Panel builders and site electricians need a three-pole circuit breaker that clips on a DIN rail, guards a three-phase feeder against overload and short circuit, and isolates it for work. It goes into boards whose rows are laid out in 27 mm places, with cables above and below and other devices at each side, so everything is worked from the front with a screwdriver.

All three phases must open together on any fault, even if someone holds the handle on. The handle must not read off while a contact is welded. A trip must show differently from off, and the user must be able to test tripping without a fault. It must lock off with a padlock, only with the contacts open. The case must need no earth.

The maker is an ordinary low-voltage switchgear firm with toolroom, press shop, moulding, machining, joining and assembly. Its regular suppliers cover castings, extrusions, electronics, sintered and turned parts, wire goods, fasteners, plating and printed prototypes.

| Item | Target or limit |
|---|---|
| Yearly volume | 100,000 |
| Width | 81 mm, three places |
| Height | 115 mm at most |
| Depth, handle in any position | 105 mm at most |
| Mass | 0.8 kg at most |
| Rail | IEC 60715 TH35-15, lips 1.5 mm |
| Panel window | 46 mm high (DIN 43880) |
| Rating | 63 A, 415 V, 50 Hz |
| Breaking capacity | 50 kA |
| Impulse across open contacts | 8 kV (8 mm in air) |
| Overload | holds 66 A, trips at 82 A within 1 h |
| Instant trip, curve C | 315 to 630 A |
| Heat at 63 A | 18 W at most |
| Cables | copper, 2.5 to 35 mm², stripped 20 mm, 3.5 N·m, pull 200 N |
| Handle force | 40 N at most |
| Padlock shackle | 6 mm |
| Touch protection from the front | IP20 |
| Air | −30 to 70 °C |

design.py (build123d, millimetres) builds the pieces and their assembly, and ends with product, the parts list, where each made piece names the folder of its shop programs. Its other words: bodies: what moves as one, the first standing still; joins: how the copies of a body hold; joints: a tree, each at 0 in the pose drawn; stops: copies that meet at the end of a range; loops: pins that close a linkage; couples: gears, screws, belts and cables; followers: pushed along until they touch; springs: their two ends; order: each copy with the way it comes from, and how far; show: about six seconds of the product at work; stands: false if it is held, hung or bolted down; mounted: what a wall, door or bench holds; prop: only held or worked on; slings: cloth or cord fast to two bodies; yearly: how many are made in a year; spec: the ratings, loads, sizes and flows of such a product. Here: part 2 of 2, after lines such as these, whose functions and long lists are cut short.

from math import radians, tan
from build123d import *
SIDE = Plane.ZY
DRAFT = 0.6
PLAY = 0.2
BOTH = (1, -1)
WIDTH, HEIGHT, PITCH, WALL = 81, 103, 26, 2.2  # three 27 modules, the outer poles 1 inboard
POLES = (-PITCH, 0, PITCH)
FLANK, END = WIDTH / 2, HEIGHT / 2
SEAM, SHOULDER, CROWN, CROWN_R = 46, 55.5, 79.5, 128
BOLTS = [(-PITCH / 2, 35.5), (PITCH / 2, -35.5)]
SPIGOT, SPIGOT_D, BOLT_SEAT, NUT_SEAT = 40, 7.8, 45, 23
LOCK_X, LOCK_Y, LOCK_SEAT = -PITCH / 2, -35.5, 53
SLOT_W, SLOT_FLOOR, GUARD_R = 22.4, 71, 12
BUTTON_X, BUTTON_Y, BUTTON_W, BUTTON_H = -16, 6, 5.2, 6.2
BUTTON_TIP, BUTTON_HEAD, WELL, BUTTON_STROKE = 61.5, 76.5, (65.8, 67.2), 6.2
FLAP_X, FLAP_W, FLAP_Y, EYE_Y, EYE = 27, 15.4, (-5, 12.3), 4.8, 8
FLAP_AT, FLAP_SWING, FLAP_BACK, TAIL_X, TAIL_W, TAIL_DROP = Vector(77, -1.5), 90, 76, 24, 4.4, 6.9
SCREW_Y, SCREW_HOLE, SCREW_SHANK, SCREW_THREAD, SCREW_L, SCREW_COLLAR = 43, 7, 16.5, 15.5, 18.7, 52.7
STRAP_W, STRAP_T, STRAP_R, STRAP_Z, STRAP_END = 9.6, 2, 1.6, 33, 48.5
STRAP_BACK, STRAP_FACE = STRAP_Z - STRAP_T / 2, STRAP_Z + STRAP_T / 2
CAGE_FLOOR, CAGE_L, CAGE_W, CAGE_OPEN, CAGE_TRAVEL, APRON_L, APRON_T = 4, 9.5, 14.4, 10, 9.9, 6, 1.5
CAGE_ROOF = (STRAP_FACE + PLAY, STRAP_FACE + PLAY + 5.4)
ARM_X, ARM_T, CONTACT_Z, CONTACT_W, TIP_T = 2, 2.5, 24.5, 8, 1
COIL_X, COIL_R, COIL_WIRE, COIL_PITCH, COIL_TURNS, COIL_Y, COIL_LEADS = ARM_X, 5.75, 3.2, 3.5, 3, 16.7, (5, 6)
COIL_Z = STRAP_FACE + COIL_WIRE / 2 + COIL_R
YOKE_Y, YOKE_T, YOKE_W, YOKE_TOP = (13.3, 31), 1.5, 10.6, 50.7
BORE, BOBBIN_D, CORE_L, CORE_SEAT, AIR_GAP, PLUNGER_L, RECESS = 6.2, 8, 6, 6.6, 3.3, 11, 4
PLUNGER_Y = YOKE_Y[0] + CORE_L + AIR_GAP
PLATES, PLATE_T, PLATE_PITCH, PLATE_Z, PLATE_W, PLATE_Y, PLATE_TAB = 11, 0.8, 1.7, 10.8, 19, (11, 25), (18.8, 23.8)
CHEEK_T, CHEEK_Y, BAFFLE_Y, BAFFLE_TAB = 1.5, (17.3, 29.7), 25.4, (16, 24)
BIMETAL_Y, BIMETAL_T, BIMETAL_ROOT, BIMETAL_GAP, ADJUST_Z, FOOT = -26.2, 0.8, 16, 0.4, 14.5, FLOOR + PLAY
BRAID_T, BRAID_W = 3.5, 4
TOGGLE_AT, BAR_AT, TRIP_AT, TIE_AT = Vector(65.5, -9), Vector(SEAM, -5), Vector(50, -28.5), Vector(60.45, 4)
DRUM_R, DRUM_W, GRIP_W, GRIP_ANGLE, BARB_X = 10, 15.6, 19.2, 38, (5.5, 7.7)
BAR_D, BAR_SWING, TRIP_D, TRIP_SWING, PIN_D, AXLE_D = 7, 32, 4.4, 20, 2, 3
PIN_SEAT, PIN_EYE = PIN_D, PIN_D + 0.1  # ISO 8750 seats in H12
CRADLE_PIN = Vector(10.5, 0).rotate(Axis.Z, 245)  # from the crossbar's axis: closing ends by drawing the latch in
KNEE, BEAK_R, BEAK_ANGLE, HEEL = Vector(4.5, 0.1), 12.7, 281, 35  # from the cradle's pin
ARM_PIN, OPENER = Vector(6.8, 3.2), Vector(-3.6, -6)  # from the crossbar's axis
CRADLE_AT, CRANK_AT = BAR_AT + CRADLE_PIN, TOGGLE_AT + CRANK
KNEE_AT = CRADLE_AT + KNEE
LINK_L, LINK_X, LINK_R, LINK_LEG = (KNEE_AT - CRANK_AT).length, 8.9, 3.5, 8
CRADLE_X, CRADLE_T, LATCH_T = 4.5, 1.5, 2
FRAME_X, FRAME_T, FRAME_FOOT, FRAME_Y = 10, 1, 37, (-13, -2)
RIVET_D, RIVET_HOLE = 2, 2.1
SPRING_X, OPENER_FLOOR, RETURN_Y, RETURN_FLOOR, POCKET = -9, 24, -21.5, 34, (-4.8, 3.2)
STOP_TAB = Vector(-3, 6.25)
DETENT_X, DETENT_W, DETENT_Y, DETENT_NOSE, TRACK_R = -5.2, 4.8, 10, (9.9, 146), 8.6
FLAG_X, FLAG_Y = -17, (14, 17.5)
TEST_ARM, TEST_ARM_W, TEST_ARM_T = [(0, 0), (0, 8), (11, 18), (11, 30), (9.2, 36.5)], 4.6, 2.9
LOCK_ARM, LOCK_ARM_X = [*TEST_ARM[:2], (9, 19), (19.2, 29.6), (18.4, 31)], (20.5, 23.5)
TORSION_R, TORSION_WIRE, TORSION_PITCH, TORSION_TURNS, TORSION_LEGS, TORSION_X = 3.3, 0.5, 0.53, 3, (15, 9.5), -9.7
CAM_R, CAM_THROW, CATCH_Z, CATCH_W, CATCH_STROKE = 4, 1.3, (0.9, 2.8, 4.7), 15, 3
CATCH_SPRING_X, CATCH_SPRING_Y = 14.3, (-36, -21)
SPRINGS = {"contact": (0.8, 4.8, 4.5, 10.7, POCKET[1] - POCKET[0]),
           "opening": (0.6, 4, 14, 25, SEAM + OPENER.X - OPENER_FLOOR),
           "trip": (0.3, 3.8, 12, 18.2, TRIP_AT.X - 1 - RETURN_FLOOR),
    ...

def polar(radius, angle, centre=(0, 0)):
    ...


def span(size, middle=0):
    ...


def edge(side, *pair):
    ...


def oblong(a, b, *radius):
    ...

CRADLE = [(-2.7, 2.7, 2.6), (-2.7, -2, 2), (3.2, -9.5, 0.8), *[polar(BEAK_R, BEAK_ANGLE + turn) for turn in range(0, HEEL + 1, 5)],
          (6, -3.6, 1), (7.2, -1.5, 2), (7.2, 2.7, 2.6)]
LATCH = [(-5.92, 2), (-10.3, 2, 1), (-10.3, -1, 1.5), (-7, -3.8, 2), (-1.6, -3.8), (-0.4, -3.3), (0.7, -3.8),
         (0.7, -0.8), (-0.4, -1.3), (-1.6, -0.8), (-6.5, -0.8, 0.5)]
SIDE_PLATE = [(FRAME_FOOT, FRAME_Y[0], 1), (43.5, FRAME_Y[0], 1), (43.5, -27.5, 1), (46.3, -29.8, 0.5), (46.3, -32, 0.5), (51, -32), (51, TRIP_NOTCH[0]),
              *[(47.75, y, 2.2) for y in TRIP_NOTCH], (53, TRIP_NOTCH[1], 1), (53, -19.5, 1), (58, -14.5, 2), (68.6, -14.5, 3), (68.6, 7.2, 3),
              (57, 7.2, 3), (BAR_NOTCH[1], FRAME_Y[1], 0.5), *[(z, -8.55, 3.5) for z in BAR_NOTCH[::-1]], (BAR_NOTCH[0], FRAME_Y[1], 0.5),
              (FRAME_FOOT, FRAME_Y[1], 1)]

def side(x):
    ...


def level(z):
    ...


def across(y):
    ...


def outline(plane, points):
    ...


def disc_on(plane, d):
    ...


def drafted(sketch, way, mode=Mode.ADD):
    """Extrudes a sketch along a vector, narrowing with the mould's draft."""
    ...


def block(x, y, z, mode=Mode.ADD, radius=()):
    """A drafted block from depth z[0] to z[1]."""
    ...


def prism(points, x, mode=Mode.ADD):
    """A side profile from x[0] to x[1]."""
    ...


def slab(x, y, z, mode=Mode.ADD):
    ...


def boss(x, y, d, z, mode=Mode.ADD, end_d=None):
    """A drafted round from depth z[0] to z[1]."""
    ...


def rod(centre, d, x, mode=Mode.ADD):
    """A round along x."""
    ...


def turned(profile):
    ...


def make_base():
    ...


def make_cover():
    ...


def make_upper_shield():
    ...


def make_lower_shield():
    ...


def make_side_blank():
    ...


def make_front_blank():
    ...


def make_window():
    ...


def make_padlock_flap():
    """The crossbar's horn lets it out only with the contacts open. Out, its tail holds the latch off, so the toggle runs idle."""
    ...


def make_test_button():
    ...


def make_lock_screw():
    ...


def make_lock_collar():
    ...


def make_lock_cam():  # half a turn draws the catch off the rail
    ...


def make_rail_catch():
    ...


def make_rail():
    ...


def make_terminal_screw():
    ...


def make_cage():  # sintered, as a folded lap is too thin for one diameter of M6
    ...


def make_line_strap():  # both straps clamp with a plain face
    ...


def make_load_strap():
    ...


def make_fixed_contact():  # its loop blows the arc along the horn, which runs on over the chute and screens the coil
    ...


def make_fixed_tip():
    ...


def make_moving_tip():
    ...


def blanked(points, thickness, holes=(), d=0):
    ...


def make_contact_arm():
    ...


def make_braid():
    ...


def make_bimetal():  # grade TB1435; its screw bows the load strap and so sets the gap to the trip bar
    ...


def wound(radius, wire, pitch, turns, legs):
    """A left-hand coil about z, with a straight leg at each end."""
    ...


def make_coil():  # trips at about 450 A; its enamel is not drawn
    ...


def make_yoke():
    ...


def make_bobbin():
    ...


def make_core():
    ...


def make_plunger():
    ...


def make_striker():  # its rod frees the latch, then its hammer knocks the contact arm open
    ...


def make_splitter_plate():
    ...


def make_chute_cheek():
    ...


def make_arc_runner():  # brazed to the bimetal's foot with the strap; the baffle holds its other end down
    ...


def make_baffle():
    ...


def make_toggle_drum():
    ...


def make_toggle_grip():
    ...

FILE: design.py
def make_detent():  # stops the tripped toggle halfway; in closing it holds back until the hand's force carries the toggle right through
    nose = Vector(polar(*DETENT_NOSE, TOGGLE_AT)) - TIE_AT
    cup = DETENT_Y - TIE_AT.Y
    lever = [(-0.5, -2.5), polar(1, 70, nose), polar(1, 225, nose), (-5.2, -6.4, 1), (-2.8, 0), (-2.8, cup + 2.5, 1), (0, cup + 2.5), (0, cup - 3.55, 0.5),
             (6.5, cup - 3.55, 1), (6.5, -0.5, 1), (0, -0.5)]
    with BuildPart() as detent:
        with BuildSketch(SIDE, mode=Mode.PRIVATE) as profile:
            add(outline(Plane.XY, lever))
            with Locations(nose):
                Circle(1.02)
        for hand, end in ((-1, 0.7 - FRAME_X - DETENT_X), (1, FRAME_X - PLAY - DETENT_X)):
            drafted(profile.sketch, (hand * DETENT_W / 2, 0, 0))
            drafted(disc_on(SIDE, 6.4), (end, 0, 0))
            drafted(disc_on(side(end), AXLE_D + 0.15 + 2 * abs(end) * tan(radians(DRAFT))), (-end, 0, 0), Mode.SUBTRACT)
        boss(0, cup, 3, (-0.1, 1.5), end_d=2.4)
    return detent.part


def rivet_profile(*tail):
    half = [(AXLE_D / 2, FRAME_X), (RIVET_D / 2, FRAME_X), *[(r, FRAME_X + FRAME_T + z) for r, z in tail]]
    return [(r, -z) for r, z in reversed(half)] + half


RIVET = rivet_profile((RIVET_D / 2, 0), (1.6, 0), (1.6, 0.35), (0, 0.35))
RIVET_BLANK = rivet_profile((RIVET_D / 2, 0.9), (0, 0.9))


def make_frame_rivet(profile=RIVET):  # its shoulders space the side plates
    with BuildPart() as rivet:
        turned(profile)
    return rivet.part


def make_toggle_spring():
    return wound(TORSION_R, TORSION_WIRE, TORSION_PITCH, TORSION_TURNS, TORSION_LEGS)


def make_link():
    with BuildPart() as link:
        with BuildLine(Plane.XZ):
            FilletPolyline((-LINK_LEG, 0), (0, 0), (0, LINK_L), (-LINK_LEG, LINK_L), radius=LINK_R)
        with BuildSketch(side(-LINK_LEG)):
            Circle(PIN_D / 2)
        sweep()
    return link.part


def make_cradle():  # tripped, its heel holds the flag out; with welded contacts it meets the cover, short of off
    return blanked(CRADLE, CRADLE_T, [(0, 0), KNEE], PIN_EYE)


def make_latch():
    return blanked(LATCH, LATCH_T)


def make_side_plate():
    return blanked(SIDE_PLATE, FRAME_T, [TOGGLE_AT, TIE_AT], RIVET_HOLE)


def make_crossbar():
    def lug(x, z, y, radius=0, mode=Mode.ADD):
        with BuildPart() as feature:
            drafted(outline(across(y[0]), oblong(x, z)), (0, y[1] - y[0], 0))
            if radius:
                fillet(feature.edges().filter_by(Axis.X).group_by(Axis.Y)[-1 if y[1] > 0 else 0], radius)
        add(feature.part, mode=mode)

    with BuildPart() as bar:
        rod((0, 0), BAR_D, (POLES[0] + SPRING_X, POLES[2] + ARM_X))
        for hand in BOTH:
            with BuildPart():  # shields the gap in the partition
                for y in (-5, 5):
                    lug(edge(hand, 14.7, 16.2), span(10), (0, y))
                rod((0, 0), 8.6, span(WIDTH), Mode.INTERSECT)
        lug(span(6.2, CRADLE_X), span(5.6, CRADLE_PIN.X), (0, CRADLE_PIN.Y - 2.7), 2.6)
        lug(span(CRADLE_T + 0.4, CRADLE_X), span(8, CRADLE_PIN.X), (-13, -6), mode=Mode.SUBTRACT)
        lug(span(7.8, POLES[2] + ARM_X), (9, 18.8), (0, 3.5))  # horn for the padlock flap
        for pole in POLES:
            x = pole + ARM_X
            lug(span(8, x), (-4.1, 9.8), (0, ARM_PIN.Y + 3.2), 2.8)
            lug(span(8, x), span(8.2), (0, POCKET[0] - 1.4), 1)
            lug(span(ARM_T + 0.5, x), (-6, 11), (12, 0), mode=Mode.SUBTRACT)
            lug(span(ARM_T + 0.5, x), (-9, -4.1), (0, -2.5), mode=Mode.SUBTRACT)
            with BuildSketch(across(12), mode=Mode.PRIVATE) as seat, Locations((x, 0)):
                Circle(2.7)
            drafted(seat.sketch, (0, POCKET[0] - 12, 0), Mode.SUBTRACT)
            if pole:
                lug(span(4.4, pole + SPRING_X), (OPENER.X - 0.05, 0), (0, OPENER.Y - 2.2))
                lug(span(4.4, pole + SPRING_X), span(-2 * STOP_TAB.X + 0.1), (0, STOP_TAB.Y))
                boss(pole + SPRING_X, OPENER.Y, 2.6, (OPENER.X + 0.2, OPENER.X - 1.4), end_d=1.6)
        for centre in (ARM_PIN, CRADLE_PIN):
            rod(centre, PIN_SEAT, span(WIDTH), Mode.SUBTRACT)
    return bar.part


def make_trip_bar():
    with BuildPart() as bar:
        rod((0, 0), TRIP_D, (POLES[0] + SPRING_X - 2, POLES[2] + 1.5))
        face = BIMETAL_Y - BIMETAL_GAP - TRIP_AT.Y
        for pole in POLES:
            block((pole - 7, pole - 3), span(2), (0, COIL_Z - TRIP_AT.X - 0.8))  # struck by the striker
            block((pole - 3.6, pole + 1.3), (face - 2.4, face), (0, -6.5))  # pushed by the bimetal
        x = POLES[0] + SPRING_X
        slab(span(4, x), (-5.5, RETURN_Y - TRIP_AT.Y + 2), span(2))
        boss(x, RETURN_Y - TRIP_AT.Y, 2.8, (-1, -2.5), end_d=2.2)
        block(span(4, x), (-5.5, -3.5), (0, SEAM - TRIP_AT.X))  # rests on the base
        slab((14.7, 16.2), (0, 7), span(2))  # end stop, beside the lap of the partition
        for path, x in ((TEST_ARM, span(TEST_ARM_W, FLAG_X)), (LOCK_ARM, LOCK_ARM_X)):
            prism([(z + hand * TEST_ARM_T / 2, y) for hand in BOTH for z, y in path[::hand]], x)
        block(span(3.4, FLAG_X + 0.5), FLAG_Y, (7.8, 21.5))  # flag: tripped, it rises into the window
        slab(span(3.5, CRADLE_X), (-0.8, 5), span(6), Mode.SUBTRACT)  # cranked past the cradle
        rod((-0.3, -2.5), 5.2, span(7.4, CRADLE_X))
        add(Pos(CRADLE_X, 0, 0) * make_latch(), mode=Mode.SUBTRACT)
    return bar.part


def coil_spring(name):
    wire, outer, _, _, length = SPRINGS[name]
    with BuildPart() as spring:
        turned(oblong((outer / 2 - wire, outer / 2), (0, length)))
    return spring.part


# Standard parts

def make_spring_pin(length):
    r, bore, lead = PIN_D / 2, 0.6, 0.2
    with BuildPart() as pin:
        turned([(bore, 0), (r - lead, 0), (r, lead), (r, length - lead), (r - lead, length), (bore, length)])
    return pin.part


def socket_screw(profile, top, key):
    with BuildPart() as screw:
        turned(profile)
        with BuildSketch(level(top)):
            RegularPolygon(key / 2, 6, major_radius=False)
        extrude(amount=-1.5, mode=Mode.SUBTRACT)
    return screw.part


def make_cover_screw():
    return socket_screw([(0, -25), (1.25, -25), (1.25, 0), (2.25, 0), (2.25, 2.5), (0, 2.5)], 2.5, 2)


def make_calibration_screw():
    return socket_screw([(0, -8), (1.15, -8), (1.5, -7.65), (1.5, 0), (0, 0)], 0, 1.5)


def make_nut():
    with BuildPart() as nut:
        with BuildSketch():
            RegularPolygon(2.5, 6, major_radius=False)
            Circle(1.25, mode=Mode.SUBTRACT)
        extrude(amount=2)
    return nut.part


def make_clip():
    with BuildPart() as clip:
        turned(oblong((0.95, 2.25), (0, 0.5)))
        slab((0, 3), span(1.6), (0, 1), Mode.SUBTRACT)
    return clip.part


STAND = Pos(0, 0, END) * Rot(90, 0, 0)


def at(x=0, point=(0, 0)):
    return STAND * Pos(x, Vector(point).Y, Vector(point).X)


def pinned(x, point, length):
    return at(x - length / 2, point) * Rot(0, 90, 0)


def on_coil(pole, y):
    return at(pole + COIL_X, (COIL_Z, y)) * Rot(-90, 0, 0)


def copies(piece, places):
    return [place * piece for place in places]


def poles(piece, x=0, point=(0, 0)):
    return copies(piece, [at(pole + x, point) for pole in POLES])


TERMINALS = [(pole, end * SCREW_Y) for end in BOTH for pole in POLES]
OUTER = (POLES[0], POLES[2])

if __name__ == "__main__":
    assembly = Compound(children=[
        at() * make_base(),  # Base-1
        at() * make_cover(),  # Cover-1
        at() * make_upper_shield(),  # Upper shield-1
        at() * Rot(0, 0, 180) * make_lower_shield(),  # Lower shield-1
        at() * make_side_blank(),  # Side blank-1
        at() * make_front_blank(),  # Front blank-1
        at() * make_window(),  # Window-1
        at() * make_padlock_flap(),  # Padlock flap-1
        pinned(28, FLAP_AT, 22) * make_spring_pin(22),  # Flap pin-1
        at(BUTTON_X, (0, BUTTON_Y)) * make_test_button(),  # Test button-1
        at(BUTTON_X, (WELL[1], BUTTON_Y)) * coil_spring("button"),  # Button spring-1
        at(BUTTON_X, (WELL[0] - 0.5, BUTTON_Y)) * make_clip(),  # Button clip-1
        *copies(make_cover_screw(), [at(x, (BOLT_SEAT, y)) for x, y in BOLTS]),  # Cover screw
        *copies(make_nut(), [at(x, (NUT_SEAT - 2, y)) for x, y in BOLTS]),  # Cover nut
        at(LOCK_X, (0, LOCK_Y)) * make_lock_screw(),  # Lock screw-1
        at(LOCK_X, (0, LOCK_Y)) * make_lock_collar(),  # Lock collar-1
        at(LOCK_X, (0, LOCK_Y)) * make_lock_cam(),  # Lock cam-1
        at(LOCK_X) * make_rail_catch(),  # Rail catch-1
        at(LOCK_X + CATCH_SPRING_X, (CATCH_Z[1], CATCH_SPRING_Y[0])) * Rot(-90, 0, 0) * coil_spring("catch"),  # Catch spring-1
        at() * make_rail(),  # DIN rail-1
        *copies(make_cage(), [at(x, (0, y)) * Rot(0, 0, 0 if y > 0 else 180) for x, y in TERMINALS]),  # Cage
        *copies(make_terminal_screw(), [at(x, (STRAP_FACE, y)) for x, y in TERMINALS]),  # Terminal screw
        *poles(make_line_strap()),  # Line strap
        *copies(make_coil(), [on_coil(pole, COIL_Y) * Rot(0, 0, 90) for pole in POLES]),  # Coil
        *poles(make_yoke(), COIL_X),  # Yoke
        *copies(make_bobbin(), [on_coil(pole, YOKE_Y[0]) for pole in POLES]),  # Bobbin
        *copies(make_core(), [on_coil(pole, YOKE_Y[0]) for pole in POLES]),  # Core
        *copies(make_plunger(), [on_coil(pole, PLUNGER_Y) for pole in POLES]),  # Plunger
        *poles(make_striker(), 0, (COIL_Z, 0)),  # Striker
        *copies(coil_spring("plunger"), [on_coil(pole, YOKE_Y[0] + CORE_L) for pole in POLES]),  # Plunger spring
        *poles(make_fixed_contact()),  # Fixed contact
        *poles(make_fixed_tip(), ARM_X, (CONTACT_Z, TIP_T / 2)),  # Fixed tip
        *poles(make_moving_tip(), ARM_X, (CONTACT_Z, -TIP_T / 2)),  # Moving tip
        *poles(make_contact_arm(), ARM_X, BAR_AT),  # Contact arm
        *poles(make_braid(), ARM_X - (ARM_T + BRAID_W) / 2),  # Braid
        *poles(make_bimetal()),  # Bimetal
        *poles(make_load_strap()),  # Load strap
        *copies(make_calibration_screw(), [at(pole, (ADJUST_Z, BIMETAL_Y - STRAP_T - 8)) * Rot(90, 0, 0) for pole in POLES]),  # Calibration screw
        *copies(make_splitter_plate(), [at(pole, (PLATE_Z + n * PLATE_PITCH, 0)) for pole in POLES for n in range(PLATES)]),  # Splitter plate
        *copies(make_chute_cheek(), [at(pole + x) for pole in POLES for x in span(PLATE_W + CHEEK_T)]),  # Chute cheek
        *poles(make_arc_runner()),  # Arc runner
        *poles(make_baffle()),  # Baffle
        at(0, BAR_AT) * make_crossbar(),  # Crossbar-1
        *copies(coil_spring("contact"), [at(pole + ARM_X, BAR_AT + (0, POCKET[0])) * Rot(-90, 0, 0) for pole in POLES]),  # Contact spring
        *copies(coil_spring("opening"), [at(pole + SPRING_X, (OPENER_FLOOR, BAR_AT.Y + OPENER.Y)) for pole in OUTER]),  # Opening spring
        *copies(make_spring_pin(8), [pinned(pole + ARM_X, BAR_AT + ARM_PIN, 8) for pole in POLES]),  # Arm pin
        pinned(CRADLE_X, CRADLE_AT, 6) * make_spring_pin(6),  # Cradle pin-1
        at(CRADLE_X, CRADLE_AT) * make_cradle(),  # Cradle-1
        at(LINK_X, KNEE_AT) * Rot(-(CRANK_AT - KNEE_AT).get_angle(Vector(1, 0)), 0, 0) * make_link(),  # Link-1
        at(0, TOGGLE_AT) * make_toggle_drum(),  # Toggle drum-1
        at(0, TOGGLE_AT) * Rot(-GRIP_ANGLE, 0, 0) * make_toggle_grip(),  # Toggle grip-1
        at(TORSION_X, TOGGLE_AT) * Rot(0, 90, 0) * make_toggle_spring(),  # Toggle spring-1
        *copies(make_side_plate(), [at(x) for x in span(2 * FRAME_X + FRAME_T)]),  # Side plate
        *copies(make_frame_rivet(), [pinned(0, point, 0) for point in (TOGGLE_AT, TIE_AT)]),  # Frame rivet
        at(DETENT_X, TIE_AT) * make_detent(),  # Detent-1
        at(DETENT_X, (TIE_AT.X, DETENT_Y)) * coil_spring("detent"),  # Detent spring-1
        at(0, TRIP_AT) * make_trip_bar(),  # Trip bar-1
        at(CRADLE_X, TRIP_AT) * make_latch(),  # Latch-1
        at(POLES[0] + SPRING_X, (RETURN_FLOOR, RETURN_Y)) * coil_spring("trip"),  # Trip spring-1
    ])


LEFT, RIGHT, FRONT, BACK, UP, DOWN = [-1, 0, 0], [1, 0, 0], [0, -1, 0], [0, 1, 0], [0, 0, 1], [0, 0, -1]
NUMBERED = list(enumerate(POLES, 1))
SCREWS = list(enumerate(TERMINALS, 1))

# Toggle angles, and the crossbar's angle at each while the cradle's beak rests on the latch
LATCHED = [(0, 0), (-9, -0.5), (-20, 0.4), (-26, 1.7), (-32, 3.7), (-38, 6.4), (-44, 9.9), (-50, 14.1), (-60, 22.6), (-70.7, BAR_SWING)]
OFF = {"toggle": LATCHED[-1][0], "cradle": -58.6}
RESET, TRIPPED = -77.6, -38


def spot(x, point):
    return [round(value, 2) for value in at(x, point).position]


def hinge(name, on, x, point, swing, axis=LEFT, **more):
    return {"name": name, "type": "hinge", "on": on, "moves": name, "at": spot(x, point), "axis": axis, **({"range": swing} if swing else {}), **more}


def slide(name, x, point, axis, travel, **more):
    return {"name": name, "type": "slide", "on": "case", "moves": name, "at": spot(x, point), "axis": axis, "range": travel, **more}


def seated(copy, x, first, a, second, b):
    return {"copy": copy, "from": [first, spot(x, a)], "to": [second, spot(x, b)]}


def put(names, way=None, travel=0, **more):
    return {"put": [names] if isinstance(names, str) else names, **({"from": way, "travel": travel} if way else {}), **more}


def move(seconds, **joints):
    return {"move": {name.replace("_", " "): value for name, value in joints.items()}, "seconds": seconds, "steady": True}


def each(name, count, first=1):
    return [f"{name}-{n}" for n in range(first, first + count)]


def plates(n):
    return each("Splitter plate", PLATES, PLATES * (n - 1) + 1)


def pole_joins(n):
    path = [("Line strap", "Coil", "weld"), ("Coil", "Fixed contact", "weld"), ("Fixed tip", "Fixed contact", "solder"),
            ("Yoke", "Fixed contact", "solder"), ("Moving tip", "Contact arm", "solder"), ("Braid", "Contact arm", "weld"),
            ("Braid", "Bimetal", "solder"), ("Bimetal", "Load strap", "solder"), ("Arc runner", "Bimetal", "solder"),
            ("Core", "Bobbin", "press"), ("Core", "Yoke", "press"), ("Striker", "Plunger", "press")]
    # The plates' tabs are only snug in the cheeks; the chamber's walls keep the cheeks on them
    return ([[f"{a}-{n}", f"{b}-{n}", how] for a, b, how in path]
            + [[plate, cheek, "press"] for plate in plates(n) for cheek in each("Chute cheek", 2, 2 * n - 1)])


def pole_groups(n):
    return [
        {"group": f"chute {n}", "steps": [
            put(f"Chute cheek-{2 * n - 1}"), put([*plates(n), f"Baffle-{n}"], RIGHT, 5), put(f"Chute cheek-{2 * n}", RIGHT, 5)]},
        {"group": f"line side {n}", "steps": [
            put(f"Fixed contact-{n}"), put(f"Fixed tip-{n}", DOWN, 5), put(f"Coil-{n}", FRONT, 10), put(f"Line strap-{n}", BACK, 20),
            put(f"Yoke-{n}", FRONT, 20), put(f"Bobbin-{n}", UP, 40), put(f"Plunger-{n}", DOWN, 40), put(f"Plunger spring-{n}", DOWN, 35),
            put(f"Core-{n}", DOWN, 25), put(f"Striker-{n}", DOWN, 35), put(f"Cage-{n}", UP, 15), put(f"Terminal screw-{n}", FRONT, 20)]},
        {"group": f"load side {n}", "steps": [
            put(f"Bimetal-{n}"), put(f"Arc runner-{n}", UP, 10), put(f"Load strap-{n}", DOWN, 10),
            put(f"Cage-{n + 3}", DOWN, 15), put(f"Terminal screw-{n + 3}", FRONT, 25)]},
        {"group": f"moving contact {n}", "steps": [put(f"Contact arm-{n}"), put(f"Moving tip-{n}", UP, 10), put(f"Braid-{n}", LEFT, 10)]}]


GREY, SLATE, BLACK, WHITE, ZINC = "#c9c8d2 plastic", "#3d4860 plastic", "#272c3a plastic", "white plastic", "zinc steel"
MADE = {("BMC", GREY): ["Base", "Crossbar"],
        ("PC V0", SLATE): ["Cover", "Side blank", "Front blank"],
        ("PC", "clear"): ["Window"],
        ("PA6-GF30 V0", SLATE): ["Upper shield", "Lower shield", "Padlock flap"],
        ("PA6-GF30 V0", BLACK): ["Toggle drum", "Toggle grip"],
        ("PA6-GF30 V0", WHITE): ["Chute cheek", "Baffle"],
        ("PBT-GF30 V0", WHITE): ["Bobbin", "Striker"],
        ("PBT-GF30 V0", "red plastic"): ["Trip bar"],
        ("acetal (POM)", WHITE): ["Test button", "Lock collar", "Lock cam", "Rail catch", "Detent"],
        ("copper ETP", "silver"): ["Line strap", "Load strap", "Fixed contact"],
        ("copper ETP", "copper"): ["Coil", "Contact arm"],
        ("silver contact AgSnO2", "silver"): ["Fixed tip", "Moving tip"],
        ("bimetal strip steel", "steel"): ["Bimetal"],
        ("sintered steel", ZINC): ["Cage"],
        ("steel DC01", ZINC): ["Side plate"],
        ("steel DC01", "silver"): ["Yoke"],
        ("steel DC01", "nickel"): ["Splitter plate", "Arc runner"],
        ("steel C45", "blackened steel"): ["Cradle", "Latch"],
        ("bolt steel 23MnB4", ZINC): ["Terminal screw", "Frame rivet"],
        ("cold-heading steel C10C", ZINC): ["Lock screw", "Core", "Plunger"],
        ("spring steel", "steel"): ["Link", "Toggle spring", *[f"{name.title()} spring" for name in SPRINGS]]}
EXTRAS = {"Frame rivet": {"set": True},
          **{name: {"threads": [{"male": male, "d": 6, "pitch": 1, "from": [0, 0, a], "to": [0, 0, b]}]}
             for name, male, a, b in (("Terminal screw", True, 0, SCREW_THREAD), ("Cage", False, *CAGE_ROOF))}}

product = {
    "name": "Three-pole DIN rail circuit breaker, 63 A",
    "yearly": 100000,
    "pieces": {
        **{name: {"folder": name.lower().replace(" ", "_"), "material": material, "finish": finish, **EXTRAS.get(name, {})}
           for (material, finish), names in MADE.items() for name in names},
        "Cover screw": {"bought": "ISO4762 M2.5x25", "finish": "blackened steel"},
        "Cover nut": {"bought": "ISO4032 M2.5"},
        "Calibration screw": {"bought": "thread-cutting socket set screw 3 x 8, thread lock", "material": "steel", "finish": ZINC, "grams": 0.4,
                              "threads": [{"male": True, "d": 3, "pitch": -0.5, "from": [0, 0, 0], "to": [0, 0, -8]}]},
        **{name: {"bought": f"coiled spring pin ISO 8750 {PIN_D} x {length}", "material": "spring steel", "finish": "steel", "grams": length / 64}
           for name, length in (("Arm pin", 8), ("Cradle pin", 6), ("Flap pin", 22))},
        "Button clip": {"bought": "DIN6799 1.9"},
        "Braid": {"bought": "bare copper braid 10 mm2", "material": "braided copper cord", "finish": "copper", "grams": 3.2},
        "DIN rail": {"bought": "DIN rail IEC 60715 TH35-15", "material": "aluminium 6063-T6", "finish": "aluminium", "grams": 38, "prop": True}},
    "bodies": {
        "case": ["Base-1"],
        "toggle": ["Toggle drum-1", "Toggle grip-1"],
        "link": ["Link-1"],
        "crossbar": ["Crossbar-1", "Cradle pin-1", *each("Arm pin", 3)],
        "detent": ["Detent-1"],
        "cradle": ["Cradle-1"],
        "trip bar": ["Trip bar-1", "Latch-1"],
        "test button": ["Test button-1", "Button clip-1"],
        "padlock flap": ["Padlock flap-1"],
        "rail lock": ["Lock screw-1", "Lock collar-1", "Lock cam-1"],
        "rail catch": ["Rail catch-1"],
        **{f"arm {n}": [f"Contact arm-{n}", f"Moving tip-{n}"] for n, _ in NUMBERED},
        **{f"bimetal {n}": [f"Bimetal-{n}"] for n, _ in NUMBERED},
        **{f"plunger {n}": [f"Plunger-{n}", f"Striker-{n}"] for n, _ in NUMBERED},
        **{f"screw {n}": [f"Terminal screw-{n}"] for n, _ in SCREWS},
        **{f"cage {n}": [f"Cage-{n}"] for n, _ in SCREWS}},
    "joins": [
        *[join for n, _ in NUMBERED for join in pole_joins(n)],
        *[[pin, "Crossbar-1", "press"] for pin in ["Cradle pin-1", *each("Arm pin", 3)]],
        *[[rivet, plate, "stake"] for rivet in each("Frame rivet", 2) for plate in each("Side plate", 2)],
        *[[piece, "Cover-1", "snap"] for piece in ("Side blank-1", "Front blank-1", "Window-1")],
        ["Toggle grip-1", "Toggle drum-1", "snap"], ["Trip bar-1", "Latch-1", "overmould"],
        ["Flap pin-1", "Cover-1", "press"], ["Lock screw-1", "Lock collar-1", "press"], ["Lock screw-1", "Lock cam-1", "press"]],
    "joints": [
        # Latched, the toggle alone drives the crossbar, as in LATCHED; both ranges are given in the tripped state
        hinge("toggle", "case", 0, TOGGLE_AT, [RESET, 0], after={"crossbar": BAR_SWING, "test button": BUTTON_STROKE}),
        hinge("link", "toggle", CRADLE_X, CRANK_AT, None),
        hinge("crossbar", "case", 0, BAR_AT, [LATCHED[1][1], BAR_SWING], after={"test button": BUTTON_STROKE, "toggle": 0}),
        hinge("cradle", "crossbar", CRADLE_X, CRADLE_AT, None),
        hinge("trip bar", "case", 0, TRIP_AT, [0, TRIP_SWING]),
        hinge("detent", "case", DETENT_X, TIE_AT, [-8, 0]),
        slide("test button", BUTTON_X, (BUTTON_HEAD, BUTTON_Y), BACK, [0, BUTTON_STROKE]),
        hinge("padlock flap", "case", FLAP_X, FLAP_AT, [-FLAP_SWING, 0], after=OFF, holds_by=["Flap pin-1", "Padlock flap-1"]),
        hinge("rail lock", "case", LOCK_X, (SEAM, LOCK_Y), None, BACK, holds_by=["Rail catch-1", "Lock cam-1"]),
        slide("rail catch", LOCK_X, (CATCH_Z[1], LOCK_Y), DOWN, [0, CATCH_STROKE]),
        *[hinge(f"arm {n}", "crossbar", x + ARM_X, BAR_AT + ARM_PIN, [-5.3, 6.5]) for n, x in NUMBERED],
        *[hinge(f"bimetal {n}", "case", x, (BIMETAL_ROOT, BIMETAL_Y), [0, 3.6], RIGHT, flexes=f"Bimetal-{n}", holds_by="load") for n, x in NUMBERED],
        # The last third of a plunger's stroke throws its arm open; the range is given with the contacts open
        *[slide(f"plunger {n}", x + COIL_X, (COIL_Z, PLUNGER_Y), DOWN, [0, AIR_GAP], after=OFF, holds_by="load") for n, x in NUMBERED],
        *[hinge(f"screw {n}", "case", x, (SEAM, y), [0, 360 * CAGE_TRAVEL], BACK) for n, (x, y) in SCREWS],
        *[slide(f"cage {n}", x, (STRAP_Z, y), FRONT, [0, CAGE_TRAVEL]) for n, (x, y) in SCREWS]],
    "loops": [{"between": ["link", "cradle"], "at": spot(CRADLE_X, KNEE_AT), "axis": LEFT}],
    "couples": [{"follows": f"cage {n}", "drive": f"screw {n}", "ratio": 1 / 360, "between": [f"Cage-{n}", f"Terminal screw-{n}"]} for n, _ in SCREWS],
    "followers": [
        # The cradle's heel also turns the trip bar, by the latch, and holds it at 10.7 degrees until the reset
        {"joint": "trip bar", "between": ["Trip bar-1", "Test button-1", "Padlock flap-1", *each("Striker", 3), *each("Bimetal", 3)], "toward": -1},
        *[{"joint": f"arm {n}", "between": [f"Moving tip-{n}", f"Fixed tip-{n}"], "toward": -1} for n, _ in NUMBERED],
        {"joint": "detent", "between": ["Detent-1", "Toggle drum-1"], "toward": 1},
        {"joint": "rail catch", "between": ["Rail catch-1", "Lock cam-1"], "toward": -1}],

    "stops": [
        {"joint": "toggle", "at": 0, "between": ["Toggle grip-1", "Cover-1"]},
        {"joint": "crossbar", "at": BAR_SWING, "between": ["Crossbar-1", "Base-1"]},
        {"joint": "toggle", "at": RESET, "between": ["Toggle grip-1", "Cover-1"]},
        {"joint": "test button", "at": BUTTON_STROKE, "between": ["Test button-1", "Cover-1"]},
        {"joint": "padlock flap", "at": -FLAP_SWING, "between": ["Padlock flap-1", "Cover-1"]}],
    "slings": [[f"Braid-{n}", f"bimetal {n}", f"arm {n}"] for n, _ in NUMBERED],
    "springs": [
        *[seated(f"Contact spring-{n}", x + ARM_X, "crossbar", BAR_AT + (0, POCKET[0]), f"arm {n}", BAR_AT + (0, POCKET[1])) for n, x in NUMBERED],
        *[seated(f"Plunger spring-{n}", x + COIL_X, "case", (COIL_Z, YOKE_Y[0] + CORE_L), f"plunger {n}", (COIL_Z, PLUNGER_Y + RECESS)) for n, x in NUMBERED],
        *[seated(f"Opening spring-{n}", x + SPRING_X, "case", (OPENER_FLOOR, BAR_AT.Y + OPENER.Y), "crossbar", BAR_AT + OPENER) for n, x in enumerate(OUTER, 1)],
        seated("Trip spring-1", POLES[0] + SPRING_X, "case", (RETURN_FLOOR, RETURN_Y), "trip bar", (TRIP_AT.X - 1, RETURN_Y)),
        seated("Detent spring-1", DETENT_X, "detent", (TIE_AT.X, DETENT_Y), "case", (SLOT_FLOOR - WALL, DETENT_Y)),
        seated("Button spring-1", BUTTON_X, "case", (WELL[1], BUTTON_Y), "test button", (BUTTON_HEAD, BUTTON_Y)),
        seated("Catch spring-1", LOCK_X + CATCH_SPRING_X, "case", (CATCH_Z[1], CATCH_SPRING_Y[0]), "rail catch", (CATCH_Z[1], CATCH_SPRING_Y[1])),
        {"copy": "Toggle spring-1", "from": ["case", spot(TORSION_X, TOGGLE_AT + (-TORSION_R, TORSION_LEGS[0]))],
         "to": ["toggle", spot(TORSION_X + TORSION_TURNS * TORSION_PITCH, TOGGLE_AT - (TORSION_R, TORSION_LEGS[1]))]}],
    "order": [
        put("Base-1"), put(each("Calibration screw", 3), DOWN, 25),
        *[group for n, _ in NUMBERED for group in pole_groups(n)],
        *[put(f"@{unit} {n}", FRONT, 50) for unit in ("load side", "chute", "line side") for n, _ in NUMBERED],
        put([*each("Opening spring", 2), "Trip spring-1"], FRONT, 40),
        {"group": "frame", "steps": [
            put("Link-1"), put("Cradle-1", LEFT, 10), put("Toggle drum-1", LEFT, 12), put("Frame rivet-1", LEFT, 25),
            put("Side plate-2", RIGHT, 5), put("Frame rivet-2", LEFT, 26), put("Detent-1", LEFT, 25), put("Toggle spring-1", LEFT, 6),
            put("Side plate-1", LEFT, 5)]},
        # The middle arm is pinned first, by a punch through the empty hole of an outer fork
        {"group": "mechanism", "steps": [
            put("Crossbar-1"), put(each("Contact spring", 3), UP, 20),
            *[step for n in (2, 1, 3) for step in (put(f"@moving contact {n}", UP, 35), put(f"Arm pin-{n}", RIGHT if n > 1 else LEFT, 9))],
            put("@frame", DOWN, 40), put("Cradle pin-1", RIGHT, 35)]},
        put("@mechanism", FRONT, 50), put("Detent spring-1", FRONT, 20),
        {"group": "release", "steps": [put("Latch-1"), put("Trip bar-1", FRONT, 15)]},  # moulded round the latch
        put("@release", FRONT, 45, turn={"at": spot(0, TRIP_AT), "axis": LEFT, "angle": TRIP_SWING}),
        put(["Upper shield-1", "Lower shield-1"], FRONT, 75),
        {"group": "front", "steps": [
            put("Cover-1"), put("Button spring-1", FRONT, 15), put("Test button-1", FRONT, 20), put("Button clip-1", LEFT, 5),
            put("Window-1", FRONT, 10), put("Padlock flap-1", BACK, 60, turn={"at": spot(0, FLAP_AT), "axis": LEFT, "angle": -FLAP_SWING}),
            put("Flap pin-1", RIGHT, 25), put("Front blank-1", FRONT, 10), put("Side blank-1", LEFT, 10)]},
        put("@front", FRONT, 45), put(each("Cover nut", 2), BACK, 25), put(each("Cover screw", 2), FRONT, 65),
        put("Toggle grip-1", list(Vector(FRONT).rotate(Axis.X, -GRIP_ANGLE)), 25),
        {"group": "catch", "steps": [put("Rail catch-1"), put("Catch spring-1", DOWN, 25)]},
        put("@catch", path=[[0, 0, 26], [0, 10, 0]]),
        put("Lock collar-1", FRONT, 30), put("Lock screw-1", FRONT, 85), put("Lock cam-1", BACK, 10),
        put("DIN rail-1", RIGHT, 105)],  # in use the breaker is hooked on and swung in until the catch snaps
    "show": [
        *[move(0.1, toggle=toggle, crossbar=bar) for toggle, bar in LATCHED[1:] + LATCHED[-2::-1]],
        move(0.8, test_button=BUTTON_STROKE), move(0.3, toggle=0, crossbar=BAR_SWING), move(0.3, toggle=TRIPPED, crossbar=BAR_SWING),
        move(1, toggle=TRIPPED, crossbar=BAR_SWING), move(0.8, toggle=RESET, crossbar=BAR_SWING), move(0.4, test_button=0),
        *[move(0.1, toggle=toggle, crossbar=bar) for toggle, bar in LATCHED[::-1]]],
    "stands": False,
    "mounted": ["DIN rail-1"],
    "spec": {"volts": 415, "amps": 63, "hz": 50, "ka": 50, "bil_kv": 8, "watts_lost": 15, "ip": 20, "celsius": [-30, 70], "grams": 720,
             "mates": [["Base-1", "DIN foot"]],
             "work": [{"drive": "test button", "by": "finger", "out": "trip bar", "travel": 11},
                      {"drive": "screw 1", "by": "hand", "out": "cage 1", "travel": CAGE_TRAVEL}]},
}
